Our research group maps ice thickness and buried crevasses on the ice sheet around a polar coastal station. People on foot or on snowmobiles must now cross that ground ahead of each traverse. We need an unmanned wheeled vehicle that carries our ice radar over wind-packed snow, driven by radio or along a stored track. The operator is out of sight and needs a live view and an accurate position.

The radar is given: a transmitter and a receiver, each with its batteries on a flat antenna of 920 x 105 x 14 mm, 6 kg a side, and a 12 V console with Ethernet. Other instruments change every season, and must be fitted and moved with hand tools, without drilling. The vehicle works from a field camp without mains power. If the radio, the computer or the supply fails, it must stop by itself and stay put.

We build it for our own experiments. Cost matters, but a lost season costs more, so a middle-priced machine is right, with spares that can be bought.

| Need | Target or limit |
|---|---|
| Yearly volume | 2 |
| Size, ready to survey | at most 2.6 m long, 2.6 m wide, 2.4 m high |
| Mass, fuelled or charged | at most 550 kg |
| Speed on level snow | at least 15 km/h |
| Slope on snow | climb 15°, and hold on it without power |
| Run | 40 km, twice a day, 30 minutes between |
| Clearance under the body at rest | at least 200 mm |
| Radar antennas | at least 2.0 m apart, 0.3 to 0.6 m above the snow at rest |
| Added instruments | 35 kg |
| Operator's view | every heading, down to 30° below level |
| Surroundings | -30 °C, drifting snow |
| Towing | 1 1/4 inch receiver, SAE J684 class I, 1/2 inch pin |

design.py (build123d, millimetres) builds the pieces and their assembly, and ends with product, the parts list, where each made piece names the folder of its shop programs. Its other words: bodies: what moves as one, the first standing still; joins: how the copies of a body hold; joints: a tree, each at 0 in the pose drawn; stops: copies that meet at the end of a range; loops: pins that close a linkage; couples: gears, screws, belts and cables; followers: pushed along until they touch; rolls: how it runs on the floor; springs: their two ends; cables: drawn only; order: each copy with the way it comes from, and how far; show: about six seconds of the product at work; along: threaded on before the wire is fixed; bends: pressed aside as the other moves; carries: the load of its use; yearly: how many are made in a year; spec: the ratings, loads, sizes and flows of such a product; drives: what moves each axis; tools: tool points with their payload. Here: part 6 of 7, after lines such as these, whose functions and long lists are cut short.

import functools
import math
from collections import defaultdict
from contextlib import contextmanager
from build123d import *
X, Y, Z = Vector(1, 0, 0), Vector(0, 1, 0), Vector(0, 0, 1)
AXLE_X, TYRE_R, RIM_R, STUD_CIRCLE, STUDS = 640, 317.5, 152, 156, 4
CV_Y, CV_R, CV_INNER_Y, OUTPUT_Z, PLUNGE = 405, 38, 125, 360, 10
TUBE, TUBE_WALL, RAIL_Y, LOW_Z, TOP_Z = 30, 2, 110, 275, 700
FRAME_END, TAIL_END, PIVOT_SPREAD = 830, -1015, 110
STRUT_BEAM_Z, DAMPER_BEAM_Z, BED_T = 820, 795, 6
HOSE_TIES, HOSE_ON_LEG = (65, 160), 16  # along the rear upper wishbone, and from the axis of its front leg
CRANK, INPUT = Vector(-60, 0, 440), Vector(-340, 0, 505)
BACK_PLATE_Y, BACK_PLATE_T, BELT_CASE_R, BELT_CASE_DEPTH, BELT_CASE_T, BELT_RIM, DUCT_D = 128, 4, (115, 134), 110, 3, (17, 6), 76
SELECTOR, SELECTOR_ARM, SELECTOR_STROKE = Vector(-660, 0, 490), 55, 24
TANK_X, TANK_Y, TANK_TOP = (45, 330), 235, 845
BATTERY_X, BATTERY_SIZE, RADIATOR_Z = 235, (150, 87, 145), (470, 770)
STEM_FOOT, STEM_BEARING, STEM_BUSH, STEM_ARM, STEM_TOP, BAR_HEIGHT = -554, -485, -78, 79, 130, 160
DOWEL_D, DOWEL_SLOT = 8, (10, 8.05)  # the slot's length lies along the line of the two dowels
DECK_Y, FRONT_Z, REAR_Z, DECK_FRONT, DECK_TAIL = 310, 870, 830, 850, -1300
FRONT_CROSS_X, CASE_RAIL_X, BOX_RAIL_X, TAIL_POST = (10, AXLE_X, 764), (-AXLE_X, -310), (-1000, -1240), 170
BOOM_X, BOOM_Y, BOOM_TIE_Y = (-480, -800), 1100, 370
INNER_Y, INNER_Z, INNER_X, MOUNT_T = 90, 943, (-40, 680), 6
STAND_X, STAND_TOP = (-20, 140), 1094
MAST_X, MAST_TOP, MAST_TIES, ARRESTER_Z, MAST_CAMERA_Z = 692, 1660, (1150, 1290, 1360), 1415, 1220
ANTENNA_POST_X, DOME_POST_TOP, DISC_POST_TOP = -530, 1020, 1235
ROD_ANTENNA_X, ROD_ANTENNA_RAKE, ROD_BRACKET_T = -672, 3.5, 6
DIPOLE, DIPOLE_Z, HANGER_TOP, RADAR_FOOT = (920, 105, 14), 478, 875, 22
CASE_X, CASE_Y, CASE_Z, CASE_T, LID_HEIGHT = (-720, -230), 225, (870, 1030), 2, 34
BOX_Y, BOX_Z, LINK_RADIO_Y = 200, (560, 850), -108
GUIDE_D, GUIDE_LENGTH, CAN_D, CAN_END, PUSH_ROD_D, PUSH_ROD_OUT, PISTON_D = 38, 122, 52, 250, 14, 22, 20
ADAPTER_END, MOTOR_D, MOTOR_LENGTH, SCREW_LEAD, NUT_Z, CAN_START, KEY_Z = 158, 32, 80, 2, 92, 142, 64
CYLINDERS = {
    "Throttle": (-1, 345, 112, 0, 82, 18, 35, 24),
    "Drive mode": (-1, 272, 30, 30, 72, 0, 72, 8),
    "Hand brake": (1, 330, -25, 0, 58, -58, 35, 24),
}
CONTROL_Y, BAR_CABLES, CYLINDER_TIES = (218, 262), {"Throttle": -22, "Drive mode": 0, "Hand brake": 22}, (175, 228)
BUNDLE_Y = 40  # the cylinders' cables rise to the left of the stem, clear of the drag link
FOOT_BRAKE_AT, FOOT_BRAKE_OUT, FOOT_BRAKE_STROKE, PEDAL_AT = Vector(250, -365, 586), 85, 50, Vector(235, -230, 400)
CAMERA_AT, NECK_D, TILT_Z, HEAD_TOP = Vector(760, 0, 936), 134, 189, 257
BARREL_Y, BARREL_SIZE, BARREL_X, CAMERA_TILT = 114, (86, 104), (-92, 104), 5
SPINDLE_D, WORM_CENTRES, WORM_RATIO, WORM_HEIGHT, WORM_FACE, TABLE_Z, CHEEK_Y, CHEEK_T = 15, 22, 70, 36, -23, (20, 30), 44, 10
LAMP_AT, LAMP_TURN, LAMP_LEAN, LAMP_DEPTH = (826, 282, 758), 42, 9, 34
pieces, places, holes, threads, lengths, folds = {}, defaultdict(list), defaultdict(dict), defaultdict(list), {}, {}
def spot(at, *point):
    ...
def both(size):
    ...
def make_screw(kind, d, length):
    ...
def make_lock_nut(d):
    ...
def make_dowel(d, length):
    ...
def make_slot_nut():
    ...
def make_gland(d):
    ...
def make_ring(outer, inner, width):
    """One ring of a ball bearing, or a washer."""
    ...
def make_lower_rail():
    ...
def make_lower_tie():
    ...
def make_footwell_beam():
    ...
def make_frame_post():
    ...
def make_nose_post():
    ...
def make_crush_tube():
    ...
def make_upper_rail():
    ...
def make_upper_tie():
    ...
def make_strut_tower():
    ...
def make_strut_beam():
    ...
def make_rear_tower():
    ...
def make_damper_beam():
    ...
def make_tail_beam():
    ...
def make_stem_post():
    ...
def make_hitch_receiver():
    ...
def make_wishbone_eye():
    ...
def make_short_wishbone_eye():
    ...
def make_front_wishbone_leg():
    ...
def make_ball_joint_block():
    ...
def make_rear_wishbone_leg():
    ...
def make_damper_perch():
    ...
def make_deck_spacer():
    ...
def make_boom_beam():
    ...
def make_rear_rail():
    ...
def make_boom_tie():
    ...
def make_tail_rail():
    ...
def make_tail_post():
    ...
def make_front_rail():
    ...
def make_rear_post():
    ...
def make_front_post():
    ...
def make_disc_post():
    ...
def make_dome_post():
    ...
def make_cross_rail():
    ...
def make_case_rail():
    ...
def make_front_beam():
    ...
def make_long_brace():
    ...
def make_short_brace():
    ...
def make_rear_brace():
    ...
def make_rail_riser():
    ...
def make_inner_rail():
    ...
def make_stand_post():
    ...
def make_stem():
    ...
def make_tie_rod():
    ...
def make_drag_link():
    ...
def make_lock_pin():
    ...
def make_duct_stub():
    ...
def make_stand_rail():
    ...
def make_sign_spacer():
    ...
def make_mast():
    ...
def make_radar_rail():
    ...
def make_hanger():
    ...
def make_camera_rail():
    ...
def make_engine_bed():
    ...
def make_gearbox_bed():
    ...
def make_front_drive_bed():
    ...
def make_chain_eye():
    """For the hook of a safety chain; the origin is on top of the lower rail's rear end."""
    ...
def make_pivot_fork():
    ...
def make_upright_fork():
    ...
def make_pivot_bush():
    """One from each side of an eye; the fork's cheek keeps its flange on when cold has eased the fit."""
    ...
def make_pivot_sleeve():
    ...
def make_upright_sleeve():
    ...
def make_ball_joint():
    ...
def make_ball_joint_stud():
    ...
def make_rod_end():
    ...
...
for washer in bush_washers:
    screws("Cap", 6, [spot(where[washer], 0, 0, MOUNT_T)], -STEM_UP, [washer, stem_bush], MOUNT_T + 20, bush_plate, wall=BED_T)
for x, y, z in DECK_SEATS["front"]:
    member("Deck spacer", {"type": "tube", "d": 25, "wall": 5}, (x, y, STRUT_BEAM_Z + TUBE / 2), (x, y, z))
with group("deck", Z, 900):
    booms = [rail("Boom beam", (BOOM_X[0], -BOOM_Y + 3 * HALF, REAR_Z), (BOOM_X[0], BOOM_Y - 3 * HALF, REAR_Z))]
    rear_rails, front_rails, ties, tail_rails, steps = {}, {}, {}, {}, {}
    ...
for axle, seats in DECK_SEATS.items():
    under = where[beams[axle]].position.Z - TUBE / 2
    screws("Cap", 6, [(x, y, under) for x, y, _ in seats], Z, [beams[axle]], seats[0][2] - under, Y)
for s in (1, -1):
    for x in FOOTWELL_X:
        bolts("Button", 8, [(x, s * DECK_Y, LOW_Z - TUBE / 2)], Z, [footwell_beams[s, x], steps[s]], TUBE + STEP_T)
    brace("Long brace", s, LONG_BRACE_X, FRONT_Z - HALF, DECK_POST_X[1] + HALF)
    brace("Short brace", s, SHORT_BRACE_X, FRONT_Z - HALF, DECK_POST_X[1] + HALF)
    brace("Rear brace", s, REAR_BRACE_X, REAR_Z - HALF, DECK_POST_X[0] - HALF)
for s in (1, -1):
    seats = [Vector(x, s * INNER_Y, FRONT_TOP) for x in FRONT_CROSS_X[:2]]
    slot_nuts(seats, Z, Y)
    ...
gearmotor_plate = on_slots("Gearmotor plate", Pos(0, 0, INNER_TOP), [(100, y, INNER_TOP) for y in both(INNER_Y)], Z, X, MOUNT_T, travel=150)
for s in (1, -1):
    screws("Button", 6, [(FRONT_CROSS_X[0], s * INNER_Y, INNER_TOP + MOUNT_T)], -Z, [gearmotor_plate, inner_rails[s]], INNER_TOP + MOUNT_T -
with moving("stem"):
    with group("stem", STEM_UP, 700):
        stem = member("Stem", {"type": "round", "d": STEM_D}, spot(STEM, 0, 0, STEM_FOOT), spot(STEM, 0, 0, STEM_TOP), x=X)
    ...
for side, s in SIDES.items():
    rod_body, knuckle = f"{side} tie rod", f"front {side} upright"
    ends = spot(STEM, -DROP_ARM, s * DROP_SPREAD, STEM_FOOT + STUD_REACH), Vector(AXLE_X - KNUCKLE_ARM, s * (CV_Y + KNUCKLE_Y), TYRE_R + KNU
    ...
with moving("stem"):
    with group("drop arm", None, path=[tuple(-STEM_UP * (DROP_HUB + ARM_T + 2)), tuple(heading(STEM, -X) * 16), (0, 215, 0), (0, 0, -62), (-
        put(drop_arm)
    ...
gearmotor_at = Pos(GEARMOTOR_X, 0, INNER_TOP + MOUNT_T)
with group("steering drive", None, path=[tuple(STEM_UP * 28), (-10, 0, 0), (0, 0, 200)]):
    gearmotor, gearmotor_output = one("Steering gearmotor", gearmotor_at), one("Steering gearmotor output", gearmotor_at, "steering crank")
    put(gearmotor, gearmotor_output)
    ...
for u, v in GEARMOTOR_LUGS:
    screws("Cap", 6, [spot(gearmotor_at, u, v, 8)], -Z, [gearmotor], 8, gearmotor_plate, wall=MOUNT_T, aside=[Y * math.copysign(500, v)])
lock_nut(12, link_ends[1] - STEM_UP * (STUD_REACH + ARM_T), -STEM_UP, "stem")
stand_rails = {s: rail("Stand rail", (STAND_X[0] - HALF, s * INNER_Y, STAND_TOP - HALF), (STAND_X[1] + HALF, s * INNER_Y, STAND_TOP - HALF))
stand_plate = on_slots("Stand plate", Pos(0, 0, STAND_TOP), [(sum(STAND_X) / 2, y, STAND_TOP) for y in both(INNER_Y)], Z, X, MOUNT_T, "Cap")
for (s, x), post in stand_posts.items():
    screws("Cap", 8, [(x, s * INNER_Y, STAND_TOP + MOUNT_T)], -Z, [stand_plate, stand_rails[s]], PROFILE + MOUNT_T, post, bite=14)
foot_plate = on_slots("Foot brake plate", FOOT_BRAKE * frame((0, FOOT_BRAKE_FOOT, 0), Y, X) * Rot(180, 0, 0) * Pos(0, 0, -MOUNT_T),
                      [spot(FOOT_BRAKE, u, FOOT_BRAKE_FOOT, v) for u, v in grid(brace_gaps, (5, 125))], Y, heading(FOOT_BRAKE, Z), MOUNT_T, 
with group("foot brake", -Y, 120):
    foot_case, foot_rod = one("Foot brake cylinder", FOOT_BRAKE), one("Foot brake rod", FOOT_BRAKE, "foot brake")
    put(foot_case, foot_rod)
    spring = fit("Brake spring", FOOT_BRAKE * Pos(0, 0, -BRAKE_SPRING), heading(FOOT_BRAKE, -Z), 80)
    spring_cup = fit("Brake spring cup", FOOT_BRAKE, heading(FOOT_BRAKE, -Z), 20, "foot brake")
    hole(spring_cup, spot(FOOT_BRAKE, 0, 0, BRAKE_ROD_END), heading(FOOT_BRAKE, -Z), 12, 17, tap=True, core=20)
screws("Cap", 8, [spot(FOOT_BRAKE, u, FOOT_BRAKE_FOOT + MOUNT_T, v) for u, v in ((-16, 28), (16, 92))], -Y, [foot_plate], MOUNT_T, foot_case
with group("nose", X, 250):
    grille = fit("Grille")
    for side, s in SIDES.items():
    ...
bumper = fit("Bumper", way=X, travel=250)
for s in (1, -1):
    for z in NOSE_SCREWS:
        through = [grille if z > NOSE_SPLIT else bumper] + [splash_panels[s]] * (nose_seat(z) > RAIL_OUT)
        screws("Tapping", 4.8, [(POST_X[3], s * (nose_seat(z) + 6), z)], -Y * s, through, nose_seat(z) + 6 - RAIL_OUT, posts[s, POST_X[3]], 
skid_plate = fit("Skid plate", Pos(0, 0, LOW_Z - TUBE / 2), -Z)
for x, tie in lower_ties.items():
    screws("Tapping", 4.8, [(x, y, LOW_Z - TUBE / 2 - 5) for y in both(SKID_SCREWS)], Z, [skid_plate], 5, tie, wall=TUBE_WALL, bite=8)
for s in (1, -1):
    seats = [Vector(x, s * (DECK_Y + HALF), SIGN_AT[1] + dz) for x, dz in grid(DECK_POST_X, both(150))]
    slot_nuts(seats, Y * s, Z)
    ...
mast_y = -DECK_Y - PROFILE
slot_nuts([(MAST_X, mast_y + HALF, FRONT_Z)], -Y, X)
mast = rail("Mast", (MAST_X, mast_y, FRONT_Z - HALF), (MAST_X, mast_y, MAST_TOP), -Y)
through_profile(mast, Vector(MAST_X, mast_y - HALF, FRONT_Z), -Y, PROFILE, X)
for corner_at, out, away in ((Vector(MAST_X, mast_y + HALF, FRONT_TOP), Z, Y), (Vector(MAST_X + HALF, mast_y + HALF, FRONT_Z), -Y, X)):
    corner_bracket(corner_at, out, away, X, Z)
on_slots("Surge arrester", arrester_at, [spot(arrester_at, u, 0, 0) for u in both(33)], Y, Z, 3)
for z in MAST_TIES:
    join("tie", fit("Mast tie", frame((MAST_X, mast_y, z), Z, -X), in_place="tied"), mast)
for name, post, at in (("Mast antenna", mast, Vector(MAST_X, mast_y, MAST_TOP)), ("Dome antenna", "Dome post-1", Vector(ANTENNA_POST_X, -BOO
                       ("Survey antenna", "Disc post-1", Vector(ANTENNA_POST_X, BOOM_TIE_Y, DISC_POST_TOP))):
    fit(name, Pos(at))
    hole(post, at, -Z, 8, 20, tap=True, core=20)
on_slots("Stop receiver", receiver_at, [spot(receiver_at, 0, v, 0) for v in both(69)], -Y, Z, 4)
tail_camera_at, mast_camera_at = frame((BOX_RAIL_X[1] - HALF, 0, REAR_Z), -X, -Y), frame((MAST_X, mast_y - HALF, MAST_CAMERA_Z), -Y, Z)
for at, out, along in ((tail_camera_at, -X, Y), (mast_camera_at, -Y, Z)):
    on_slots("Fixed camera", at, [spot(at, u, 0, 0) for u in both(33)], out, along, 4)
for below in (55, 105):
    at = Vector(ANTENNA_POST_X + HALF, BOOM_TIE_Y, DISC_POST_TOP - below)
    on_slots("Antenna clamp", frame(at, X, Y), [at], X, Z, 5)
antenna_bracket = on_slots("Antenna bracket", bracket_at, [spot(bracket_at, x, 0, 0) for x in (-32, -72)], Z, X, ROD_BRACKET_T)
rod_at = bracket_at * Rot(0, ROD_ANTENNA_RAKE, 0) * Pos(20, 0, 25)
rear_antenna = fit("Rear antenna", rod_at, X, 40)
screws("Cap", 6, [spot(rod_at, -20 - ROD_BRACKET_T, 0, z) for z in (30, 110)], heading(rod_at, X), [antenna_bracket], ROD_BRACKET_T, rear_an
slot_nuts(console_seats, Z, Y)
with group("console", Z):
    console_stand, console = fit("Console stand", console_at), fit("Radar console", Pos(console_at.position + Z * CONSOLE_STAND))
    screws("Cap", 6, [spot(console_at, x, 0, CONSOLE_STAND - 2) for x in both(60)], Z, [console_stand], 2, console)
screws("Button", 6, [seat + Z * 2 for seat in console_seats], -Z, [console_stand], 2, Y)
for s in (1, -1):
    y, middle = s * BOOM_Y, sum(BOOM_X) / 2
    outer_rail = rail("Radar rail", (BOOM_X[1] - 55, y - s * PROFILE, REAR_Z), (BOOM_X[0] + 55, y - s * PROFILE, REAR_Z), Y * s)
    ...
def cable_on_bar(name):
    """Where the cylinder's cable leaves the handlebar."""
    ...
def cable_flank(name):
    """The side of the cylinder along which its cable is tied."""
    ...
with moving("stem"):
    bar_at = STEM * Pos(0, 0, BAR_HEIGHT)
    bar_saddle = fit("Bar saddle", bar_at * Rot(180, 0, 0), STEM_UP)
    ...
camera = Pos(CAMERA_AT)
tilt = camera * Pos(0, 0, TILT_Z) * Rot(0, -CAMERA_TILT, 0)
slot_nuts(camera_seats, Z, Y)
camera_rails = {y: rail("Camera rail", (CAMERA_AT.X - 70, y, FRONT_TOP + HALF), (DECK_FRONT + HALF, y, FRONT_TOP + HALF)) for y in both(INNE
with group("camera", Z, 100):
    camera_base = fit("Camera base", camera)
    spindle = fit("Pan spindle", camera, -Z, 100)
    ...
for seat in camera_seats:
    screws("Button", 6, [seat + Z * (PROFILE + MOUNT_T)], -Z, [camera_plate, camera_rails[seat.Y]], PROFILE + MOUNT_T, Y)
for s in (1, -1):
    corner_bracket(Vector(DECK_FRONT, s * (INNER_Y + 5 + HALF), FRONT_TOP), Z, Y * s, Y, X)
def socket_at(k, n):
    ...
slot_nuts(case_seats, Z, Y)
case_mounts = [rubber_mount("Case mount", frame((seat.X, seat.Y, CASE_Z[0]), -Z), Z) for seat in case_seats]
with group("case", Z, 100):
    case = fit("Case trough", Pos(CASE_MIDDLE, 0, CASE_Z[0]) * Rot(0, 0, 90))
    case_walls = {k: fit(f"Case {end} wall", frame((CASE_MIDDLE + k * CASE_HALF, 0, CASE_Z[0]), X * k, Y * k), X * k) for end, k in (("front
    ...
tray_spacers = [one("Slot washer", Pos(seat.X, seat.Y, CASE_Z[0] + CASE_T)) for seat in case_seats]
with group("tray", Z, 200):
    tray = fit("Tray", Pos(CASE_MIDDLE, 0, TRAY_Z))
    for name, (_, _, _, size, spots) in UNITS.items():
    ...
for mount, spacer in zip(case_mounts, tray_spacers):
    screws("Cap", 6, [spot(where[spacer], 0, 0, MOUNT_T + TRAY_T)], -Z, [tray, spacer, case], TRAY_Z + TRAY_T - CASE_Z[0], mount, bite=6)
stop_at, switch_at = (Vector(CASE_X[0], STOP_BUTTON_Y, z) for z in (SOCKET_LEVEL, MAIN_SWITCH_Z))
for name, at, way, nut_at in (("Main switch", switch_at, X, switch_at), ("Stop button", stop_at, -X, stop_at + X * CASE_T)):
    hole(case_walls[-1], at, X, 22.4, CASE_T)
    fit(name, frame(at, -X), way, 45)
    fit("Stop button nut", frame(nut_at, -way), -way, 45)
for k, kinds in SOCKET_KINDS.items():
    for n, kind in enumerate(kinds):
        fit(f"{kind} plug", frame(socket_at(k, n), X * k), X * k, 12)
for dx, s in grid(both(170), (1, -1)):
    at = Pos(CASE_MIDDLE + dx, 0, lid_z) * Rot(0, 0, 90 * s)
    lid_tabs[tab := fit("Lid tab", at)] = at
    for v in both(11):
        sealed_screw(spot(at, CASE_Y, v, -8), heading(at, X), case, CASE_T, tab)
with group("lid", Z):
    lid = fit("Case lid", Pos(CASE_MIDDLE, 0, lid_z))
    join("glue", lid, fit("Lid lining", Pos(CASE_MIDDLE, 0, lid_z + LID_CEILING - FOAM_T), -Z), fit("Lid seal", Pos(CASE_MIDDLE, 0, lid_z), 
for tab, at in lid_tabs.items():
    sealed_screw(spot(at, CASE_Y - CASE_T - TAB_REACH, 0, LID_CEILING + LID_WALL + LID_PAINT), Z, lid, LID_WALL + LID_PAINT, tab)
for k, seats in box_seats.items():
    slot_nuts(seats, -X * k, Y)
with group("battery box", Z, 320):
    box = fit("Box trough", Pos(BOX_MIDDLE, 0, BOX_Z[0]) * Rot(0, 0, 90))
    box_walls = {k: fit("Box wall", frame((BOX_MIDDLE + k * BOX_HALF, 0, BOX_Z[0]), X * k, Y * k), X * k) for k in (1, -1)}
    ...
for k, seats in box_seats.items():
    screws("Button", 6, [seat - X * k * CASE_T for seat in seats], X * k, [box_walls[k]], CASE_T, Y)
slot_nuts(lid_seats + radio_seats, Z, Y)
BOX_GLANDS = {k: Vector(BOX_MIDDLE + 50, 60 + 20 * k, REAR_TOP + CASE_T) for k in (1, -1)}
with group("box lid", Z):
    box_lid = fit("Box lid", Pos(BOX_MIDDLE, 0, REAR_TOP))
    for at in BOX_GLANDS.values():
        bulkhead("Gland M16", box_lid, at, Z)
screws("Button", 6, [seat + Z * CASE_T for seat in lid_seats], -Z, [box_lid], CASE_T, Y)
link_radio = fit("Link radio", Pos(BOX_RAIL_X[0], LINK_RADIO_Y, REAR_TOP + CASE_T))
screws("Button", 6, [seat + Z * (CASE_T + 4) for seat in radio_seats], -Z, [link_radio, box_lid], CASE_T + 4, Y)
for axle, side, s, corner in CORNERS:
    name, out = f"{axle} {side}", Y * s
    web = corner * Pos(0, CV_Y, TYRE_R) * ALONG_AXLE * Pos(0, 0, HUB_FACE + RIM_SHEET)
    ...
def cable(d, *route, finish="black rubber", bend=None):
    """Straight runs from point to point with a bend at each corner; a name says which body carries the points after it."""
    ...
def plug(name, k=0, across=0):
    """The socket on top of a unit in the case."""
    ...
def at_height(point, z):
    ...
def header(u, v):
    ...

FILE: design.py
def over(d, a, b, level, **how):
    """From one socket in the case up to a level, across, and down to another."""
    cable(d, a, at_height(a, level), at_height(b, level), b, **how)


def to_socket(d, start, k, n, level=SOCKET_LEVEL, aside=0, **how):
    """In the case, to socket n of the front (k = 1) or rear wall."""
    wall = socket_at(k, n) + Y * aside
    cable(d, start, at_height(start, level), *[at_height(wall - X * k * 75, level)] * (level != SOCKET_LEVEL), wall - X * k * 32, wall - X * k * SOCKET_INSIDE, **how)


def from_plug(k, n, aside=0):
    return [socket_at(k, n) + X * k * (PLUG_END[SOCKET_KINDS[k][n]] + out) + Y * aside for out in (0, 22)]


def out_of_case(d, start, k, n, *route, level=SOCKET_LEVEL):
    to_socket(d, start, k, n, level)
    cable(d, *from_plug(k, n), *route)


RED = "#a02018 rubber"
POLES = [(1, RED, FUSE_HEIGHT), (-1, "black rubber", POST_HEIGHT)]
ON_RAILS, UNDER_DECK, POWER_CORE = FRONT_TOP + 5, DAMPER_BEAM_Z - 32, 7  # a single core of 10 mm2

# Power in the case: both plus leads pass the main switch, and every driver has its own fused pair
for n, pole, plus, minus in ((3, -8, plug("Contactor", across=8), plug("Drive fuse block", across=-12)), (5, 8, plug("Charge relay", across=6), plug("Charger", across=16))):
    wall, stud = socket_at(-1, n) + Y * 3.6, switch_at + Vector(32, pole, 0)
    cable(POWER_CORE, wall + X * SOCKET_INSIDE, wall + X * (52 - pole), stud + Vector(24, 0, 46), stud + Vector(24, 0, 8), stud + Z * 8, finish=RED)
    cable(POWER_CORE, stud - Z * 8, stud + Vector(50, 0, -8), stud + Vector(110, 0, 72 + pole), at_height(plus, 992 + pole), plus, finish=RED)
    to_socket(POWER_CORE, minus, -1, n, 1010, -3.6)
over(POWER_CORE, plug("Contactor", across=-8), plug("Drive fuse block", across=12) - X * 4, 985, finish=RED)
over(POWER_CORE, plug("Charge relay", across=-6) + X * 3, plug("Charger", across=26), 968, finish=RED)
over(2.5, plug("Charge relay", across=-6) - X * 5, plug("Charger", across=16) - X * 5, 948)
for k in range(6):
    over(7 if k == 3 else 6, plug("Drive fuse block", across=5 * k - 12) + X * 4 * (k % 2), plug("Servo driver", k, -6), 978 + 7 * k)
for a, b, d, level in (
    (plug("Charger", across=-24), plug("Contactor", across=8) + X * 4, 7, 968), (plug("Contactor", across=8) - X * 4, plug("Bus converter", across=-14), 6, 976),
    (plug("Bus converter", across=14), plug("Fuse block", across=12), 7, 1020),
    *((plug("Servo driver", k, 6) - X * 4, plug("Servo driver", k + 1, 0) - X * 4, 4, 968) for k in range(5)), (plug("Computer", across=35), plug("Servo driver", 5, 6) - X * 4, 4, 990),
    (plug("Fuse block", across=3), plug("Computer", across=-45), 4, 1022), (plug("Fuse block", across=-12), plug("Heater"), 4, 945), (plug("Fuse block", across=-4), header(-44, 33), 4, 940),
    (header(-14, 34), plug("Contactor"), 3, 955), (header(-12, 34), plug("Fuse block", across=7) + X * 4, 3, 948),
    (header(11, 34), plug("Fuse block", across=-8) + X * 4, 3, 955), (header(36, 34), plug("Fuse block") + X * 4, 3, 962), (header(30, -34), plug("Fuse block", across=-14) - X * 4, 4, 940),
    (header(-10, -19), plug("Computer", across=-30), 4, 1012), (plug("Fuse block", across=8) - X * 4, plug("Radar converter", across=10), 4, 960),
    (plug("Computer", across=48), plug("Radar converter"), 4, 975), (plug("Computer", across=-15), plug("Satellite receiver", across=28), 4, 968),
    (plug("Satellite receiver", across=12), plug("Inertial unit"), 4, 948), (plug("Satellite receiver", across=-30), plug("Radio modem", across=16), 4, 950)):
    over(d, a, b, level)
cable(3, header(-30, 33), at_height(header(-30, 33), 1026), (CASE_X[0] + 130, STOP_BUTTON_Y - 40, 1026), stop_at + X * 70, stop_at + X * 40)

# To the drives
out_of_case(8, plug("Servo driver", 3), 1, 5, spot(gearmotor_at, -205, 36, 32), spot(gearmotor_at, -175, 36, 32))
for name, k in zip(BAR_CABLES, (1, 2, 4)):
    y, nose, snug = BUNDLE_Y + BAR_CABLES[name], holder_place(name) * nose_place(name), CAN_D / 2 + 4
    along = lambda z, off: spot(nose, cable_flank(name) * off + Z * z)
    out_of_case(6, plug("Servo driver", k), 1, k + 2, (-90, y, ON_RAILS + 15), (230, y, ON_RAILS + 15), (205, y, STAND_TOP - 30), "stem", spot(bar_at, -70, y - BUNDLE_Y / 2, 10),
                cable_on_bar(name), along(70, snug), along(CAN_END + 10, snug), along(CAN_END + 65, 46), along(CAN_END + 65, 0), along(ADAPTER_END + MOTOR_LENGTH, 0))
out_of_case(7, plug("Servo driver", 0), 1, 2, (-90, 40 - DECK_Y, ON_RAILS), (540, 40 - DECK_Y, ON_RAILS), (625, -DECK_Y + 10, 950), spot(FOOT_BRAKE, 0, 0, 490), spot(FOOT_BRAKE, 0, 0, 436))
out_of_case(6, plug("Servo driver", 5), 1, 7, (-160, SELECTOR_ARM, UNDER_DECK), (-880, SELECTOR_ARM, UNDER_DECK), (-880, SELECTOR_ARM, selector_at.position.Z + 24))

# Camera head: up the spindle to the slip ring, and on from there
out_of_case(6, plug("Computer", across=20), 1, 8, (-90, INNER_Y + 50, ON_RAILS), (672, INNER_Y + 50, ON_RAILS), (672, 0, ON_RAILS + 5), (CAMERA_AT.X, 0, ON_RAILS + 5),
            spot(camera, 0, 0, SPINDLE_TOP - 8), level=1005)
for route in ([(8, 0, 98), (26, 0, 98), (26, -16, 102), (12, -16, 102), (12, -30, 102)], [(-12, -30, 102), (-12, -18, 102), (-37, -8, 102), (-37, WORM_CENTRES, 102), (-37, WORM_CENTRES, 80)],
              [(-12, -30, 120), (-12, -14, 120), (-WORM_CENTRES, 8, 120), (-WORM_CENTRES, 8, TILT_Z + WORM_FACE - STEPPER_LENGTH)]):
    cable(2.5, "camera pan", *(spot(camera, p) for p in route))
for s in (1, -1):
    cable(2, "camera pan", spot(camera, 10, -30, 126 + 2 * s), spot(camera, 10, -18, 126 + 2 * s), spot(camera, 46, -18, 150 + 2 * s), "camera tilt",
          *(spot(tilt, p) for p in [(34, s - 18, 0), (0, s - 18, 0), (0, s * (BARREL_Y - 14), 0), (4, s * BARREL_Y, 16), (30, s * BARREL_Y, 16)]))

# Mast, antennas, link radio, battery and radar
out_of_case(7, header(-31, 22), 1, 1, (-90, -DECK_Y + 20, ON_RAILS), (MAST_X - 90, -DECK_Y + 20, ON_RAILS), (MAST_X - 25, mast_y, ON_RAILS + 50), (MAST_X - 25, mast_y, MAST_TOP - 260),
            (MAST_X - 25, mast_y - 40, MAST_TOP - 200), (MAST_X - 12, mast_y - 40, MAST_TOP - 170), (MAST_X - 12, mast_y - 40, MAST_TOP - 138), level=995)
cable(4, (MAST_X - 12, mast_y - 40, MAST_TOP - 22), (MAST_X - 12, mast_y - 40, MAST_TOP + 14), (MAST_X - 4, mast_y - 13, MAST_TOP + 14))
to_socket(3, plug("Computer", across=10), 1, 1, 1030, 5.2)  # the mast camera's Ethernet, which shares the stop receiver's cable
cable(4, (MAST_X - 29, mast_y, MAST_CAMERA_Z + 45), (MAST_X - 42, mast_y, MAST_CAMERA_Z + 25), spot(mast_camera_at, 0, 42, 14), spot(mast_camera_at, 0, 20, 14))
cable(4, (BOX_RAIL_X[0] - 85, LINK_RADIO_Y, REAR_TOP + 16), (BOX_RAIL_X[0] - 150, LINK_RADIO_Y, REAR_TOP + 16), spot(tail_camera_at, 0, 42, 14), spot(tail_camera_at, 0, 20, 14))
for s, n, top in ((-1, 0, DOME_POST_TOP + 4), (1, 9, DISC_POST_TOP + 8)):
    y = s * (BOOM_TIE_Y - 24)
    out_of_case(5, plug("Satellite receiver", across=-8 + 6 * s), 1, n, (-165, s * 262, 900), (-260, s * 262, REAR_TOP + 4), (ANTENNA_POST_X + 50, s * 262, REAR_TOP + 4), (ANTENNA_POST_X, y, REAR_TOP + 30),
                (ANTENNA_POST_X, y, top - 50), (ANTENNA_POST_X, y - s * 22, top), (ANTENNA_POST_X, s * (BOOM_TIE_Y - 19), top), level=1015 + 10 * s)
out_of_case(5, plug("Radio modem"), -1, 0, (CASE_X[0] - 62, -28, 900), (CASE_X[0] - 14, -60, REAR_TOP + 5), (CASE_X[0] - 14, -280, REAR_TOP + 5), (ROD_ANTENNA_X + 60, -DECK_Y, REAR_TOP + 8),
            spot(rod_at, 50, 0, 10), spot(rod_at, 17, 0, 10), level=990)
out_of_case(7, plug("Radar converter", across=-6), -1, 1, (BOOM_X[1] - 10, -12, SOCKET_LEVEL + 20), (BOOM_X[1] - 10, -50, SOCKET_LEVEL + 20), level=1000)
out_of_case(6, plug("Computer"), -1, 2, (-860, 20, 940), (-860, LINK_RADIO_Y, REAR_TOP + 16), (BOX_RAIL_X[0] + 105, LINK_RADIO_Y, REAR_TOP + 16), level=985)
for k, finish, top in POLES:
    post = spot(battery_at, terminal(DECK_BATTERY, k) + Z * top)
    cable(POWER_CORE, *from_plug(-1, 3, 3.6 * k), at_height(BOX_GLANDS[k], 930), at_height(BOX_GLANDS[k], 810), at_height(post, 790), post, finish=finish)
    post, y = spot(starter_at, terminal(BATTERY_SIZE, k) + Z * top) - Y * 4, RAIL_Y + 4 * k
    cable(POWER_CORE, *from_plug(-1, 5, 3.6 * k), (CASE_X[0] - 45, y - 4, 880), (CASE_X[0] - 45, 70 + 4 * k, UNDER_DECK - 12), (-495, 70 + 4 * k, UNDER_DECK - 12), (-495, 70 + 4 * k, TOP_IN - 12),
          (-430, y, TOP_IN - 12), (120, y, TOP_IN - 12), (post.X, y, 520), at_height(post, 500), post, finish=finish)
for s in (1, -1):
    start = Vector(BOOM_X[1] - 20, -150 + s * 100, 960)
    cable(4, start, start + Y * s * 45, (BOOM_X[1] - 10, start.Y + s * 90, REAR_TOP + 3), (BOOM_X[1] - 10, s * (BOOM_Y - 130), REAR_TOP + 3), (sum(BOOM_X) / 2 - 25, s * (BOOM_Y - 40), REAR_TOP + 12),
          (sum(BOOM_X) / 2 - 25, s * BOOM_Y, REAR_TOP + 12), (sum(BOOM_X) / 2 - 25, s * BOOM_Y, DIPOLE_Z + DIPOLE[2] + RADAR_HEIGHT + 14))

# The quad's harness, fuel and coolant hoses
loom = lambda y: Vector(-95, y, 554)
out_of_case(9, plug("Fuse block", across=-6) - X * 4, -1, 4, (CASE_X[0] - 45, 86, 880), (CASE_X[0] - 45, 86, UNDER_DECK), (loom(0).X, 80, UNDER_DECK), loom(80), level=1018)
blower_lead = spot(where[blower], 0, -DUCT_D / 2 - 4, 50)
cable(4, loom(100), at_height(loom(100), blower_lead.Z), blower_lead)
for k, finish, top in POLES:
    post = spot(starter_at, terminal(BATTERY_SIZE, k) + Z * top)
    cable(8, post, at_height(post, 490 + 10 * k), (CRANK.X + 128, 35 + 12 * k, 515 + 10 * k), (CRANK.X + 128, 35 + 12 * k, CRANK.Z + 41), finish=finish)
on_head = lambda y: spot(CYLINDER_FRAME, -62, y, 215)
cable(4, on_head(-15), at_height(on_head(-15), 745), (TANK_X[0], -15, 745))  # fuel pump
cable(4, loom(-20), at_height(loom(-20), 585), (-225, -20, 585), (-245, -20, 545), (-274, -20, 545))  # gear switch and speed pickup
cable(4, PEDAL_AT + Vector(-105, 25, 25), PEDAL_AT + Vector(-105, 25, 62), (CRANK.X + 128, -105, CRANK.Z + 22), (CRANK.X + 128, -60, CRANK.Z + 22))  # brake pressure
for s in (1, -1):
    lamp_back = lamp_place(s) * Pos(-s * 20, 0, -LAMP_DEPTH - 4)
    cable(5, on_head(s * 40), at_height(on_head(s * 40), 752), (22, s * 90, 765), (30, s * 255, 775), (560, s * 255, 850 - 12), (690, s * 215, 842), (700, s * 200, 770), spot(lamp_back, 0, 0, -40), lamp_back.position)
cable(5, (CRANK.X + 159, 62, CRANK.Z + 10), (CRANK.X + 190, 62, CRANK.Z + 10), (150, 92, 540), (330, 80, 560), (600, 70, 600), (FRAME_END - 90, 0, RADIATOR_Z[0] + 108), (FRAME_END - 62, 0, RADIATOR_Z[0] + 108))
cable(5, (CRANK.X + 128, -60, CRANK.Z + 10), (CRANK.X + 128, -82, CRANK.Z + 10), (330, -78, 580), (AXLE_X, -40, 580), (AXLE_X, -40, OUTPUT_Z + 76))
cable(10, (200, 20, TOP_OUT), (200, 20, 600), spot(CYLINDER_FRAME, 115, 20, 195), spot(CYLINDER_FRAME, 72, 20, 195))
for y, level, z, port in ((60, 640, 660, (62, 60, 160)), (-55, 610, 490, (62, -30, 105))):
    cable(22, spot(CYLINDER_FRAME, port), spot(CYLINDER_FRAME, Vector(port) + X * 70), (300, y, level), (600, y, level), (FRAME_END - 110, y * 1.2, z), (FRAME_END + 3, y * 1.2, z))

throttle_at = holder_place("Throttle") * Pos(0, 0, CYLINDERS["Throttle"][1] - CONTROL_Y[0])
cable(4, "stem", spot(throttle_at, -18, 0, 0), spot(throttle_at, -22, 0, 30), spot(bar_at, 40, -110, 45), spot(bar_at, 45, -30, 30), spot(bar_at, 25, -30, 52))
cable(6, "stem", spot(bar_at, 25, 0, 52), spot(bar_at, 50, 0, 25), spot(STEM, 55, 0, 20), "frame", (465, -10, 930), (440, -20, 760), (380, -20, 690), (170, -20, 690), spot(CYLINDER_FRAME, 110, -20, 205), spot(CYLINDER_FRAME, 72, -20, 205))

# Brake hoses: the pedal's one circuit works the rear calipers; its other, or the lever, works the front ones through the shuttle valve
tee_inlet, inlets = REAR_TEE + Vector(4, 11, 10), [SHUTTLE + Vector(-25, dy, 10) for dy in both(6)]
reservoir = holder_place("Hand brake") * Pos(lever_pivot("Hand brake") + Vector(-30, -18, 58))
cable(6, "stem", reservoir.position, spot(reservoir, 0, 0, 30), spot(STEM, 85, 70, BAR_HEIGHT), spot(STEM, 70, 30, 40), "frame", (500, 20, 930), (520, 10, 760), (560, -70, inlets[1].Z), inlets[1] - X * 60, inlets[1])
cable(6, PEDAL_AT + Vector(-130, 25, -25), PEDAL_AT + Vector(-170, 25, -25), (-200, -150, 380), (-260, -85, 440), (-470, -85, 620), tee_inlet + Vector(60, 45, 0), tee_inlet + Y * 45, tee_inlet)
second_port = PEDAL_AT + Vector(-70, 25, -7)
cable(6, second_port, second_port + Z * 70, (300, -85, 540), (420, -85, 660), (470, inlets[0].Y, inlets[0].Z), inlets[0])
for axle, side, s, corner in CORNERS:
    union, source = corner * Pos(s * 108, CV_Y + 50, TYRE_R), SHUTTLE if axle == "front" else REAR_TEE - X * 12
    inside = [source + Vector(0, 13 if axle == "front" else 11, 10), source + Vector(0, RAIL_Y + 82, 10)] if s > 0 else [source]
    if axle == "front":  # a loop outside the splash panel gives the length for full droop at full lock
        span = [at_height(inside[-1], 435), *((source.X, s * y, z) for y, z in ((165, 435), (185, 545), (255, 545))), f"front {side} upright", spot(union, s * 10, -70, 45)]
    else:  # tied along the upper wishbone, clear of damper and tyre, with a bow between there and the caliper
        span = [at_height(inside[-1], 485), (source.X + 75, s * 150, 488), f"rear {side} upper arm", *(spot(on_front_leg(corner, s, y), HOSE_ON_LEG, 0, dz) for y, dz in zip(HOSE_TIES, (-22, 28))),
                f"rear {side} upright", spot(union, -s * 25, -65, 85), spot(union, s * 8, -80, 15)]
    cable(6, *inside, *span, spot(union, 0, -30, 0), union.position, bend=40 if axle == "front" else 24)

if __name__ == "__main__":
    assembly = Compound(children=[
        *[at * make_lower_rail() for at in places["Lower rail"]],  # Lower rail
        *[at * make_lower_tie() for at in places["Lower tie"]],  # Lower tie
        *[at * make_engine_bed() for at in places["Engine bed"]],  # Engine bed
        *[at * make_gearbox_bed() for at in places["Gearbox bed"]],  # Gearbox bed
        *[at * make_front_drive_bed() for at in places["Front drive bed"]],  # Front drive bed
        *[at * make_battery_bed() for at in places["Battery bed"]],  # Battery bed
        *[at * make_footwell_beam() for at in places["Footwell beam"]],  # Footwell beam
        *[at * make_frame_post() for at in places["Frame post"]],  # Frame post
        *[at * make_nose_post() for at in places["Nose post"]],  # Nose post
        *[at * make_crush_tube() for at in places["Crush tube"]],  # Crush tube
        *[at * make_stem_bearing_plate() for at in places["Stem bearing plate"]],  # Stem bearing plate
        *[at * make_lock_pin() for at in places["Lock pin"]],  # Lock pin
        *[at * make_upper_rail() for at in places["Upper rail"]],  # Upper rail
        *[at * make_upper_tie() for at in places["Upper tie"]],  # Upper tie
        *[at * make_strut_tower() for at in places["Strut tower"]],  # Strut tower
        *[at * make_strut_beam() for at in places["Strut beam"]],  # Strut beam
        *[at * make_rear_tower() for at in places["Rear tower"]],  # Rear tower
        *[at * make_damper_beam() for at in places["Damper beam"]],  # Damper beam
        *[at * make_tail_beam() for at in places["Tail beam"]],  # Tail beam
        *[at * make_strut_plate() for at in places["Strut plate"]],  # Strut plate
        *[at * make_stem_post() for at in places["Stem post"]],  # Stem post

        *[at * make_stem_bush_plate() for at in places["Stem bush plate"]],  # Stem bush plate
        *[at * make_hitch_receiver() for at in places["Hitch receiver"]],  # Hitch receiver
        *[at * make_chain_eye() for at in places["Chain eye"]],  # Chain eye
        *[at * make_selector_plate() for at in places["Selector plate"]],  # Selector plate
        *[at * make_pivot_fork() for at in places["Pivot fork"]],  # Pivot fork
        *[at * make_gearbox() for at in places["Gearbox"]],  # Gearbox
        *[at * make_gearbox_input() for at in places["Gearbox input"]],  # Gearbox input
        *[at * make_rear_output() for at in places["Rear output"]],  # Rear output
        *[at * make_gearbox_pinion() for at in places["Gearbox pinion"]],  # Gearbox pinion
        *[at * make_selector_lever() for at in places["Selector lever"]],  # Selector lever
        *[at * make_first_layshaft() for at in places["First layshaft"]],  # First layshaft
        *[at * make_second_layshaft() for at in places["Second layshaft"]],  # Second layshaft
        *[at * make_engine_mount_nut() for at in places["Engine mount nut"]],  # Engine mount nut
        *[at * make_engine_mount() for at in places["Engine mount"]],  # Engine mount
        *[at * make_engine_mount_stud() for at in places["Engine mount stud"]],  # Engine mount stud
        *[at * make_screw("Hex", 10, 14) for at in places["Hex screw M10x14"]],  # Hex screw M10x14
        *[at * make_propeller_shaft() for at in places["Propeller shaft"]],  # Propeller shaft
        *[at * make_propeller_yoke() for at in places["Propeller yoke"]],  # Propeller yoke
        *[at * make_propeller_cross() for at in places["Propeller cross"]],  # Propeller cross
        *[at * make_front_drive() for at in places["Front drive"]],  # Front drive
        *[at * make_front_output() for at in places["Front output"]],  # Front output
        *[at * make_front_input() for at in places["Front input"]],  # Front input
        *[at * make_front_pinion() for at in places["Front pinion"]],  # Front pinion
        *[at * make_screw("Hex", 10, 22) for at in places["Hex screw M10x22"]],  # Hex screw M10x22
        *[at * make_engine() for at in places["Engine"]],  # Engine
        *[at * make_crankshaft() for at in places["Crankshaft"]],  # Crankshaft
        *[at * make_rear_panel() for at in places["Rear panel"]],  # Rear panel
        *[at * make_splash_panel() for at in places["Splash panel"]],  # Splash panel
        *[at * make_screw("Tapping", 4.8, 13) for at in places["Tapping screw 4.8x13"]],  # Tapping screw 4.8x13
        *[at * make_inner_cv_joint() for at in places["Inner CV joint"]],  # Inner CV joint
        *[at * make_stub_ring() for at in places["Stub ring"]],  # Stub ring
        *[at * make_outer_cv_joint() for at in places["Outer CV joint"]],  # Outer CV joint
        *[at * make_cv_cage() for at in places["CV cage"]],  # CV cage
        *[at * make_half_shaft() for at in places["Half-shaft"]],  # Half-shaft
        *[at * make_cv_boot() for at in places["CV boot"]],  # CV boot
        *[at * make_front_upright() for at in places["Front upright"]],  # Front upright
        *[at * make_wheel_bearing_outer_ring() for at in places["Wheel bearing outer ring"]],  # Wheel bearing outer ring
        *[at * make_wheel_bearing_inner_ring() for at in places["Wheel bearing inner ring"]],  # Wheel bearing inner ring
        *[at * make_circlip() for at in places["Circlip"]],  # Circlip
        *[at * make_hub() for at in places["Front hub"]],  # Front hub
        *[at * make_screw("Hex", 10, 30) for at in places["Hex screw M10x30"]],  # Hex screw M10x30
        *[at * make_brake_disc() for at in places["Brake disc"]],  # Brake disc
        *[at * make_disc_bolt() for at in places["Disc bolt"]],  # Disc bolt
        *[at * make_caliper() for at in places["Caliper"]],  # Caliper
        *[at * make_screw("Cap", 8, 25) for at in places["Cap screw M8x25"]],  # Cap screw M8x25
        *[at * make_strut_mount() for at in places["Strut mount"]],  # Strut mount
        *[at * make_strut() for at in places["Strut"]],  # Strut
        *[at * make_strut_rod() for at in places["Strut rod"]],  # Strut rod
        *[at * make_front_spring() for at in places["Front spring"]],  # Front spring
        *[at * make_spring_seat() for at in places["Spring seat"]],  # Spring seat
        *[at * make_screw("Cap", 8, 90) for at in places["Cap screw M8x90"]],  # Cap screw M8x90
        *[at * make_lock_nut(8) for at in places["Lock nut M8"]],  # Lock nut M8
        *[at * make_dowel(DOWEL_D, 20) for at in places["Dowel 8x20"]],  # Dowel 8x20
        *[at * make_steering_arm() for at in places["Steering arm"]],  # Steering arm
        *[at * make_screw("Cap", 10, 30) for at in places["Cap screw M10x30"]],  # Cap screw M10x30
        *[at * make_ring(30, 17, 3) for at in places["Axle washer"]],  # Axle washer
        *[at * make_lock_nut(16) for at in places["Lock nut M16"]],  # Lock nut M16
        *[at * make_hub_cap() for at in places["Hub cap"]],  # Hub cap
        *[at * make_screw("Button", 8, 20) for at in places["Button screw M8x20"]],  # Button screw M8x20
        *[at * make_wishbone_eye() for at in places["Wishbone eye"]],  # Wishbone eye
        *[at * make_short_wishbone_eye() for at in places["Short wishbone eye"]],  # Short wishbone eye
        *[at * make_front_wishbone_leg() for at in places["Front wishbone leg"]],  # Front wishbone leg
        *[at * make_ball_joint_block() for at in places["Ball joint block"]],  # Ball joint block
        *[at * make_pivot_bush() for at in places["Pivot bush"]],  # Pivot bush
        *[at * make_pivot_sleeve() for at in places["Pivot sleeve"]],  # Pivot sleeve
        *[at * make_ball_joint() for at in places["Ball joint"]],  # Ball joint
        *[at * make_ball_joint_stud() for at in places["Ball joint stud"]],  # Ball joint stud
        *[at * make_screw("Hex", 10, 65) for at in places["Hex screw M10x65"]],  # Hex screw M10x65
        *[at * make_lock_nut(10) for at in places["Lock nut M10"]],  # Lock nut M10
        *[at * make_rear_upright() for at in places["Rear upright"]],  # Rear upright
        *[at * make_hub() for at in places["Rear hub"]],  # Rear hub
        *[at * make_upright_sleeve() for at in places["Upright sleeve"]],  # Upright sleeve
        *[at * make_rear_wishbone_leg() for at in places["Rear wishbone leg"]],  # Rear wishbone leg
        *[at * make_upright_fork() for at in places["Upright fork"]],  # Upright fork
        *[at * make_screw("Hex", 10, 100) for at in places["Hex screw M10x100"]],  # Hex screw M10x100
        *[at * make_damper_perch() for at in places["Damper perch"]],  # Damper perch
        *[at * make_hose_tie() for at in places["Hose tie"]],  # Hose tie
        *[at * make_damper() for at in places["Damper"]],  # Damper
        *[at * make_damper_rod() for at in places["Damper rod"]],  # Damper rod
        *[at * make_rear_spring() for at in places["Rear spring"]],  # Rear spring
        *[at * make_belt_back_plate() for at in places["Belt back plate"]],  # Belt back plate
        *[at * make_belt_case_roof() for at in places["Belt case roof"]],  # Belt case roof
        *[at * make_belt_case_floor() for at in places["Belt case floor"]],  # Belt case floor
        *[at * make_belt_case_rim() for at in places["Belt case rim"]],  # Belt case rim
        *[at * make_duct_stub() for at in places["Duct stub"]],  # Duct stub
        *[at * make_screw("Button", 8, 16) for at in places["Button screw M8x16"]],  # Button screw M8x16
        *[at * make_screw("Button", 6, 14) for at in places["Button screw M6x14"]],  # Button screw M6x14
        *[at * make_drive_pulley() for at in places["Drive pulley"]],  # Drive pulley
        *[at * make_driven_pulley() for at in places["Driven pulley"]],  # Driven pulley
        *[at * make_drive_belt() for at in places["Drive belt"]],  # Drive belt
        *[at * make_front_belt_lid() for at in places["Front belt lid"]],  # Front belt lid
        *[at * make_rear_belt_lid() for at in places["Rear belt lid"]],  # Rear belt lid
        *[at * make_belt_lid_strip() for at in places["Belt lid strip"]],  # Belt lid strip
        *[at * make_screw("Hex", 6, 10) for at in places["Hex screw M6x10"]],  # Hex screw M6x10
        *[at * make_belt_blower() for at in places["Belt blower"]],  # Belt blower
        *[at * make_snorkel() for at in places["Snorkel"]],  # Snorkel
        *[at * make_selector_actuator() for at in places["Selector actuator"]],  # Selector actuator
        *[at * make_selector_rod() for at in places["Selector rod"]],  # Selector rod
        *[at * make_screw("Cap", 5, 14) for at in places["Cap screw M5x14"]],  # Cap screw M5x14
        *[at * make_screw("Cap", 6, 25) for at in places["Cap screw M6x25"]],  # Cap screw M6x25
        *[at * make_starter_battery_cradle() for at in places["Starter battery cradle"]],  # Starter battery cradle
        *[at * make_starter_battery() for at in places["Starter battery"]],  # Starter battery
        *[at * make_starter_battery_fuse() for at in places["Starter battery fuse"]],  # Starter battery fuse
        *[at * make_strap_pad() for at in places["Strap pad"]],  # Strap pad
        *[at * make_starter_battery_strap() for at in places["Starter battery strap"]],  # Starter battery strap
        *[at * make_screw("Cap", 6, 14) for at in places["Cap screw M6x14"]],  # Cap screw M6x14
        *[at * make_exhaust_pipe() for at in places["Exhaust pipe"]],  # Exhaust pipe
        *[at * make_exhaust_flange() for at in places["Exhaust flange"]],  # Exhaust flange
        *[at * make_exhaust_gasket() for at in places["Exhaust gasket"]],  # Exhaust gasket
        *[at * make_exhaust_bellows() for at in places["Exhaust bellows"]],  # Exhaust bellows
        *[at * make_screw("Cap", 8, 18) for at in places["Cap screw M8x18"]],  # Cap screw M8x18
        *[at * make_silencer() for at in places["Silencer"]],  # Silencer
        *[at * make_heat_shield() for at in places["Heat shield"]],  # Heat shield
        *[at * make_intake_boot() for at in places["Intake boot"]],  # Intake boot
        *[at * make_air_box() for at in places["Air box"]],  # Air box
        *[at * make_fuel_tank() for at in places["Fuel tank"]],  # Fuel tank
        *[at * make_screw("Tapping", 4.8, 16) for at in places["Tapping screw 4.8x16"]],  # Tapping screw 4.8x16
        *[at * make_pedal_master_cylinder() for at in places["Pedal master cylinder"]],  # Pedal master cylinder
        *[at * make_brake_pedal() for at in places["Brake pedal"]],  # Brake pedal
        *[at * make_screw("Cap", 8, 50) for at in places["Cap screw M8x50"]],  # Cap screw M8x50
        *[at * make_shuttle_valve() for at in places["Shuttle valve"]],  # Shuttle valve
        *[at * make_brake_tee() for at in places["Brake tee"]],  # Brake tee
        *[at * make_screw("Tapping", 4.8, 25) for at in places["Tapping screw 4.8x25"]],  # Tapping screw 4.8x25
        *[at * make_radiator() for at in places["Radiator"]],  # Radiator
        *[at * make_stem_bearing() for at in places["Stem bearing"]],  # Stem bearing
        *[at * make_stem_bearing_ring() for at in places["Stem bearing ring"]],  # Stem bearing ring
        *[at * make_screw("Hex", 10, 35) for at in places["Hex screw M10x35"]],  # Hex screw M10x35
        *[at * make_stem_bush() for at in places["Stem bush"]],  # Stem bush
        *[at * make_slot_washer() for at in places["Slot washer"]],  # Slot washer
        *[at * make_screw("Cap", 6, 35) for at in places["Cap screw M6x35"]],  # Cap screw M6x35
        *[at * make_deck_spacer() for at in places["Deck spacer"]],  # Deck spacer
        *[at * make_boom_beam() for at in places["Boom beam"]],  # Boom beam
        *[at * make_rear_rail() for at in places["Rear rail"]],  # Rear rail
        *[at * make_clamping_washer() for at in places["Clamping washer"]],  # Clamping washer
        *[at * make_screw("Button", 8, 60) for at in places["Button screw M8x60"]],  # Button screw M8x60
        *[at * make_boom_tie() for at in places["Boom tie"]],  # Boom tie
        *[at * make_tail_rail() for at in places["Tail rail"]],  # Tail rail
        *[at * make_tail_post() for at in places["Tail post"]],  # Tail post
        *[at * make_front_rail() for at in places["Front rail"]],  # Front rail
        *[at * make_rear_post() for at in places["Rear post"]],  # Rear post
        *[at * make_screw("Cap", 8, 100) for at in places["Cap screw M8x100"]],  # Cap screw M8x100
        *[at * make_front_post() for at in places["Front post"]],  # Front post
        *[at * make_step() for at in places["Step"]],  # Step
        *[at * make_screw("Button", 8, 25) for at in places["Button screw M8x25"]],  # Button screw M8x25
        *[at * make_disc_post() for at in places["Disc post"]],  # Disc post
        *[at * make_dome_post() for at in places["Dome post"]],  # Dome post
        *[at * make_cross_rail() for at in places["Cross rail"]],  # Cross rail
        *[at * make_case_rail() for at in places["Case rail"]],  # Case rail
        *[at * make_front_beam() for at in places["Front beam"]],  # Front beam
        *[at * make_apron() for at in places["Apron"]],  # Apron
        *[at * make_end_cap() for at in places["End cap"]],  # End cap
        *[at * make_slot_nut() for at in places["Slot nut"]],  # Slot nut
        *[at * make_screw("Cap", 6, 55) for at in places["Cap screw M6x55"]],  # Cap screw M6x55
        *[at * make_screw("Cap", 6, 40) for at in places["Cap screw M6x40"]],  # Cap screw M6x40
        *[at * make_screw("Button", 8, 55) for at in places["Button screw M8x55"]],  # Button screw M8x55
        *[at * make_long_brace() for at in places["Long brace"]],  # Long brace
        *[at * make_brace_link() for at in places["Brace link"]],  # Brace link
        *[at * make_screw("Button", 6, 12) for at in places["Button screw M6x12"]],  # Button screw M6x12
        *[at * make_short_brace() for at in places["Short brace"]],  # Short brace
        *[at * make_rear_brace() for at in places["Rear brace"]],  # Rear brace
        *[at * make_rail_riser() for at in places["Rail riser"]],  # Rail riser
        *[at * make_inner_rail() for at in places["Inner rail"]],  # Inner rail
        *[at * make_stand_post() for at in places["Stand post"]],  # Stand post
        *[at * make_screw("Cap", 6, 90) for at in places["Cap screw M6x90"]],  # Cap screw M6x90
        *[at * make_gearmotor_plate() for at in places["Gearmotor plate"]],  # Gearmotor plate
        *[at * make_stem() for at in places["Stem"]],  # Stem

        *[at * make_stem_arm() for at in places["Stem arm"]],  # Stem arm
        *[at * make_stem_head() for at in places["Stem head"]],  # Stem head
        *[at * make_screw("Set", 6, 6) for at in places["Set screw M6x6"]],  # Set screw M6x6
        *[at * make_drop_arm() for at in places["Drop arm"]],  # Drop arm
        *[at * make_tie_rod() for at in places["Tie rod"]],  # Tie rod
        *[at * make_rod_end() for at in places["Rod end"]],  # Rod end
        *[at * make_rod_end_stud() for at in places["Rod end stud"]],  # Rod end stud
        *[at * make_jam_nut() for at in places["Jam nut"]],  # Jam nut
        *[at * make_left_hand_rod_end() for at in places["Left-hand rod end"]],  # Left-hand rod end
        *[at * make_left_hand_jam_nut() for at in places["Left-hand jam nut"]],  # Left-hand jam nut
        *[at * make_lock_nut(12) for at in places["Lock nut M12"]],  # Lock nut M12
        *[at * make_drop_arm_hub() for at in places["Drop arm hub"]],  # Drop arm hub
        *[at * make_lock_tongue() for at in places["Lock tongue"]],  # Lock tongue
        *[at * make_steering_gearmotor() for at in places["Steering gearmotor"]],  # Steering gearmotor
        *[at * make_steering_gearmotor_output() for at in places["Steering gearmotor output"]],  # Steering gearmotor output
        *[at * make_steering_crank() for at in places["Steering crank"]],  # Steering crank
        *[at * make_drag_link() for at in places["Drag link"]],  # Drag link
        *[at * make_crank_washer() for at in places["Crank washer"]],  # Crank washer
        *[at * make_screw("Hex", 8, 16) for at in places["Hex screw M8x16"]],  # Hex screw M8x16
        *[at * make_stand_rail() for at in places["Stand rail"]],  # Stand rail
        *[at * make_stand_plate() for at in places["Stand plate"]],  # Stand plate
        *[at * make_screw("Cap", 8, 60) for at in places["Cap screw M8x60"]],  # Cap screw M8x60
        *[at * make_foot_brake_plate() for at in places["Foot brake plate"]],  # Foot brake plate
        *[at * make_foot_brake_cylinder() for at in places["Foot brake cylinder"]],  # Foot brake cylinder
        *[at * make_foot_brake_rod() for at in places["Foot brake rod"]],  # Foot brake rod
        *[at * make_brake_spring() for at in places["Brake spring"]],  # Brake spring
        *[at * make_brake_spring_cup() for at in places["Brake spring cup"]],  # Brake spring cup
        *[at * make_grille() for at in places["Grille"]],  # Grille
        *[at * make_left_wing() for at in places["Left wing"]],  # Left wing
        *[at * make_left_headlamp() for at in places["Left headlamp"]],  # Left headlamp
        *[at * make_reflector() for at in places["Reflector"]],  # Reflector
        *[at * make_right_wing() for at in places["Right wing"]],  # Right wing
        *[at * make_right_headlamp() for at in places["Right headlamp"]],  # Right headlamp
        *[at * make_bumper() for at in places["Bumper"]],  # Bumper
        *[at * make_skid_plate() for at in places["Skid plate"]],  # Skid plate
        *[at * make_sign_spacer() for at in places["Sign spacer"]],  # Sign spacer
        *[at * make_square_side_plate() for at in places["Square side plate"]],  # Square side plate
        *[at * make_screw("Cap", 6, 80) for at in places["Cap screw M6x80"]],  # Cap screw M6x80
        *[at * make_round_side_plate() for at in places["Round side plate"]],  # Round side plate
        *[at * make_mast() for at in places["Mast"]],  # Mast
        *[at * make_screw("Button", 6, 55) for at in places["Button screw M6x55"]],  # Button screw M6x55
        *[at * make_corner_bracket() for at in places["Corner bracket"]],  # Corner bracket
        *[at * make_surge_arrester() for at in places["Surge arrester"]],  # Surge arrester
        *[at * make_screw("Button", 6, 10) for at in places["Button screw M6x10"]],  # Button screw M6x10
        *[at * make_mast_tie() for at in places["Mast tie"]],  # Mast tie
        *[at * make_mast_antenna() for at in places["Mast antenna"]],  # Mast antenna
        *[at * make_dome_antenna() for at in places["Dome antenna"]],  # Dome antenna
        *[at * make_survey_antenna() for at in places["Survey antenna"]],  # Survey antenna
        *[at * make_stop_receiver() for at in places["Stop receiver"]],  # Stop receiver
        *[at * make_fixed_camera() for at in places["Fixed camera"]],  # Fixed camera
        *[at * make_antenna_clamp() for at in places["Antenna clamp"]],  # Antenna clamp
        *[at * make_antenna_bracket() for at in places["Antenna bracket"]],  # Antenna bracket
        *[at * make_rear_antenna() for at in places["Rear antenna"]],  # Rear antenna
        *[at * make_screw("Cap", 6, 16) for at in places["Cap screw M6x16"]],  # Cap screw M6x16
        *[at * make_console_stand() for at in places["Console stand"]],  # Console stand
        *[at * make_radar_console() for at in places["Radar console"]],  # Radar console
        *[at * make_screw("Cap", 6, 12) for at in places["Cap screw M6x12"]],  # Cap screw M6x12
        *[at * make_radar_rail() for at in places["Radar rail"]],  # Radar rail
        *[at * make_radar_dipole() for at in places["Radar dipole"]],  # Radar dipole
        *[at * make_radar_unit() for at in places["Radar unit"]],  # Radar unit
        *[at * make_radar_battery() for at in places["Radar battery"]],  # Radar battery
        *[at * make_screw("Button", 6, 25) for at in places["Button screw M6x25"]],  # Button screw M6x25
        *[at * make_radar_foot() for at in places["Radar foot"]],  # Radar foot
        *[at * make_hanger() for at in places["Hanger"]],  # Hanger
        *[at * make_bar_saddle() for at in places["Bar saddle"]],  # Bar saddle
        *[at * make_handlebar() for at in places["Handlebar"]],  # Handlebar
        *[at * make_bar_cap() for at in places["Bar cap"]],  # Bar cap
        *[at * make_instrument_pod() for at in places["Instrument pod"]],  # Instrument pod
        *[at * make_screw("Button", 5, 14) for at in places["Button screw M5x14"]],  # Button screw M5x14
        *[at * make_cylinder_guide() for at in places["Cylinder guide"]],  # Cylinder guide
        *[at * make_nose_bush() for at in places["Nose bush"]],  # Nose bush
        *[at * make_return_spring() for at in places["Return spring"]],  # Return spring
        *[at * make_push_rod() for at in places["Push rod"]],  # Push rod
        *[at * make_ball_nut() for at in places["Ball nut"]],  # Ball nut
        *[at * make_ball_screw() for at in places["Ball screw"]],  # Ball screw
        *[at * make_buffer_washer() for at in places["Buffer washer"]],  # Buffer washer
        *[at * make_rod_buffer() for at in places["Rod buffer"]],  # Rod buffer
        *[at * make_screw_bearing_outer_ring() for at in places["Screw bearing outer ring"]],  # Screw bearing outer ring
        *[at * make_screw_bearing_inner_ring() for at in places["Screw bearing inner ring"]],  # Screw bearing inner ring
        *[at * make_screw("Set", 4, 10) for at in places["Set screw M4x10"]],  # Set screw M4x10
        *[at * make_rod_wiper() for at in places["Rod wiper"]],  # Rod wiper
        *[at * make_screw_nut() for at in places["Screw nut"]],  # Screw nut
        *[at * make_cylinder_motor() for at in places["Cylinder motor"]],  # Cylinder motor
        *[at * make_cylinder_rotor() for at in places["Cylinder rotor"]],  # Cylinder rotor
        *[at * make_coupling() for at in places["Coupling"]],  # Coupling
        *[at * make_screw("Set", 3, 5) for at in places["Set screw M3x5"]],  # Set screw M3x5
        *[at * make_cylinder_adapter() for at in places["Cylinder adapter"]],  # Cylinder adapter
        *[at * make_screw("Set", 4, 4) for at in places["Set screw M4x4"]],  # Set screw M4x4
        *[at * make_screw("Cap", 3, 45) for at in places["Cap screw M3x45"]],  # Cap screw M3x45
        *[at * make_cylinder_can() for at in places["Cylinder can"]],  # Cylinder can
        *[at * make_screw("Button", 3, 8) for at in places["Button screw M3x8"]],  # Button screw M3x8
        *[at * make_gland(12) for at in places["Gland M12"]],  # Gland M12
        *[at * make_cylinder_tie() for at in places["Cylinder tie"]],  # Cylinder tie
        *[at * make_hand_brake_holder() for at in places["Hand brake holder"]],  # Hand brake holder
        *[at * make_screw("Cap", 4, 12) for at in places["Cap screw M4x12"]],  # Cap screw M4x12
        *[at * make_bar_clamp() for at in places["Bar clamp"]],  # Bar clamp
        *[at * make_hand_brake_control() for at in places["Hand brake control"]],  # Hand brake control
        *[at * make_hand_brake_lever() for at in places["Hand brake lever"]],  # Hand brake lever
        *[at * make_screw("Cap", 5, 40) for at in places["Cap screw M5x40"]],  # Cap screw M5x40
        *[at * make_short_push_rod() for at in places["Short push rod"]],  # Short push rod
        *[at * make_drive_mode_holder() for at in places["Drive mode holder"]],  # Drive mode holder
        *[at * make_throttle_control() for at in places["Throttle control"]],  # Throttle control
        *[at * make_throttle_lever() for at in places["Throttle lever"]],  # Throttle lever
        *[at * make_drive_mode_button() for at in places["Drive mode button"]],  # Drive mode button
        *[at * make_throttle_holder() for at in places["Throttle holder"]],  # Throttle holder
        *[at * make_grip() for at in places["Grip"]],  # Grip
        *[at * make_camera_rail() for at in places["Camera rail"]],  # Camera rail
        *[at * make_camera_base() for at in places["Camera base"]],  # Camera base
        *[at * make_pan_spindle() for at in places["Pan spindle"]],  # Pan spindle
        *[at * make_camera_plate() for at in places["Camera plate"]],  # Camera plate
        *[at * make_plate_grommet() for at in places["Plate grommet"]],  # Plate grommet
        *[at * make_pan_seal() for at in places["Pan seal"]],  # Pan seal
        *[at * make_worm_wheel() for at in places["Worm wheel"]],  # Worm wheel
        *[at * make_turntable() for at in places["Turntable"]],  # Turntable
        *[at * make_pan_bearing_outer_ring() for at in places["Pan bearing outer ring"]],  # Pan bearing outer ring
        *[at * make_pan_bearing_inner_ring() for at in places["Pan bearing inner ring"]],  # Pan bearing inner ring
        *[at * make_worm_block() for at in places["Worm block"]],  # Worm block
        *[at * make_worm() for at in places["Worm"]],  # Worm
        *[at * make_worm_bearing_outer_ring() for at in places["Worm bearing outer ring"]],  # Worm bearing outer ring
        *[at * make_worm_bearing_inner_ring() for at in places["Worm bearing inner ring"]],  # Worm bearing inner ring
        *[at * make_stepper() for at in places["Stepper"]],  # Stepper
        *[at * make_stepper_rotor() for at in places["Stepper rotor"]],  # Stepper rotor
        *[at * make_screw("Cap", 2.5, 30) for at in places["Cap screw M2.5x30"]],  # Cap screw M2.5x30
        *[at * make_screw("Button", 3, 16) for at in places["Button screw M3x16"]],  # Button screw M3x16
        *[at * make_camera_cheek() for at in places["Camera cheek"]],  # Camera cheek
        *[at * make_screw("Button", 4, 18) for at in places["Button screw M4x18"]],  # Button screw M4x18
        *[at * make_tilt_bearing_outer_ring() for at in places["Tilt bearing outer ring"]],  # Tilt bearing outer ring
        *[at * make_tilt_bearing_inner_ring() for at in places["Tilt bearing inner ring"]],  # Tilt bearing inner ring
        *[at * make_slip_ring_stem() for at in places["Slip ring stem"]],  # Slip ring stem
        *[at * make_slip_ring() for at in places["Slip ring"]],  # Slip ring
        *[at * make_head_controller() for at in places["Head controller"]],  # Head controller
        *[at * make_tilt_shaft() for at in places["Tilt shaft"]],  # Tilt shaft
        *[at * make_shaft_grommet() for at in places["Shaft grommet"]],  # Shaft grommet
        *[at * make_tilt_hub() for at in places["Tilt hub"]],  # Tilt hub
        *[at * make_tilt_seal() for at in places["Tilt seal"]],  # Tilt seal
        *[at * make_screw("Set", 4, 6) for at in places["Set screw M4x6"]],  # Set screw M4x6
        *[at * make_head_shell() for at in places["Head shell"]],  # Head shell
        *[at * make_left_barrel() for at in places["Left barrel"]],  # Left barrel
        *[at * make_thermal_camera() for at in places["Thermal camera"]],  # Thermal camera
        *[at * make_screw("Button", 4, 30) for at in places["Button screw M4x30"]],  # Button screw M4x30
        *[at * make_bezel() for at in places["Bezel"]],  # Bezel
        *[at * make_thermal_window() for at in places["Thermal window"]],  # Thermal window
        *[at * make_window_rim() for at in places["Window rim"]],  # Window rim
        *[at * make_screw("Cap", 4, 90) for at in places["Cap screw M4x90"]],  # Cap screw M4x90
        *[at * make_right_barrel() for at in places["Right barrel"]],  # Right barrel
        *[at * make_zoom_camera() for at in places["Zoom camera"]],  # Zoom camera
        *[at * make_window() for at in places["Window"]],  # Window
        *[at * make_case_mount_nut() for at in places["Case mount nut"]],  # Case mount nut
        *[at * make_case_mount() for at in places["Case mount"]],  # Case mount
        *[at * make_case_mount_stud() for at in places["Case mount stud"]],  # Case mount stud
        *[at * make_case_trough() for at in places["Case trough"]],  # Case trough
        *[at * make_case_front_wall() for at in places["Case front wall"]],  # Case front wall
        *[at * make_case_rear_wall() for at in places["Case rear wall"]],  # Case rear wall
        *[at * make_socket("Coaxial socket") for at in places["Coaxial socket"]],  # Coaxial socket
        *[at * make_gland_nut() for at in places["Gland nut"]],  # Gland nut
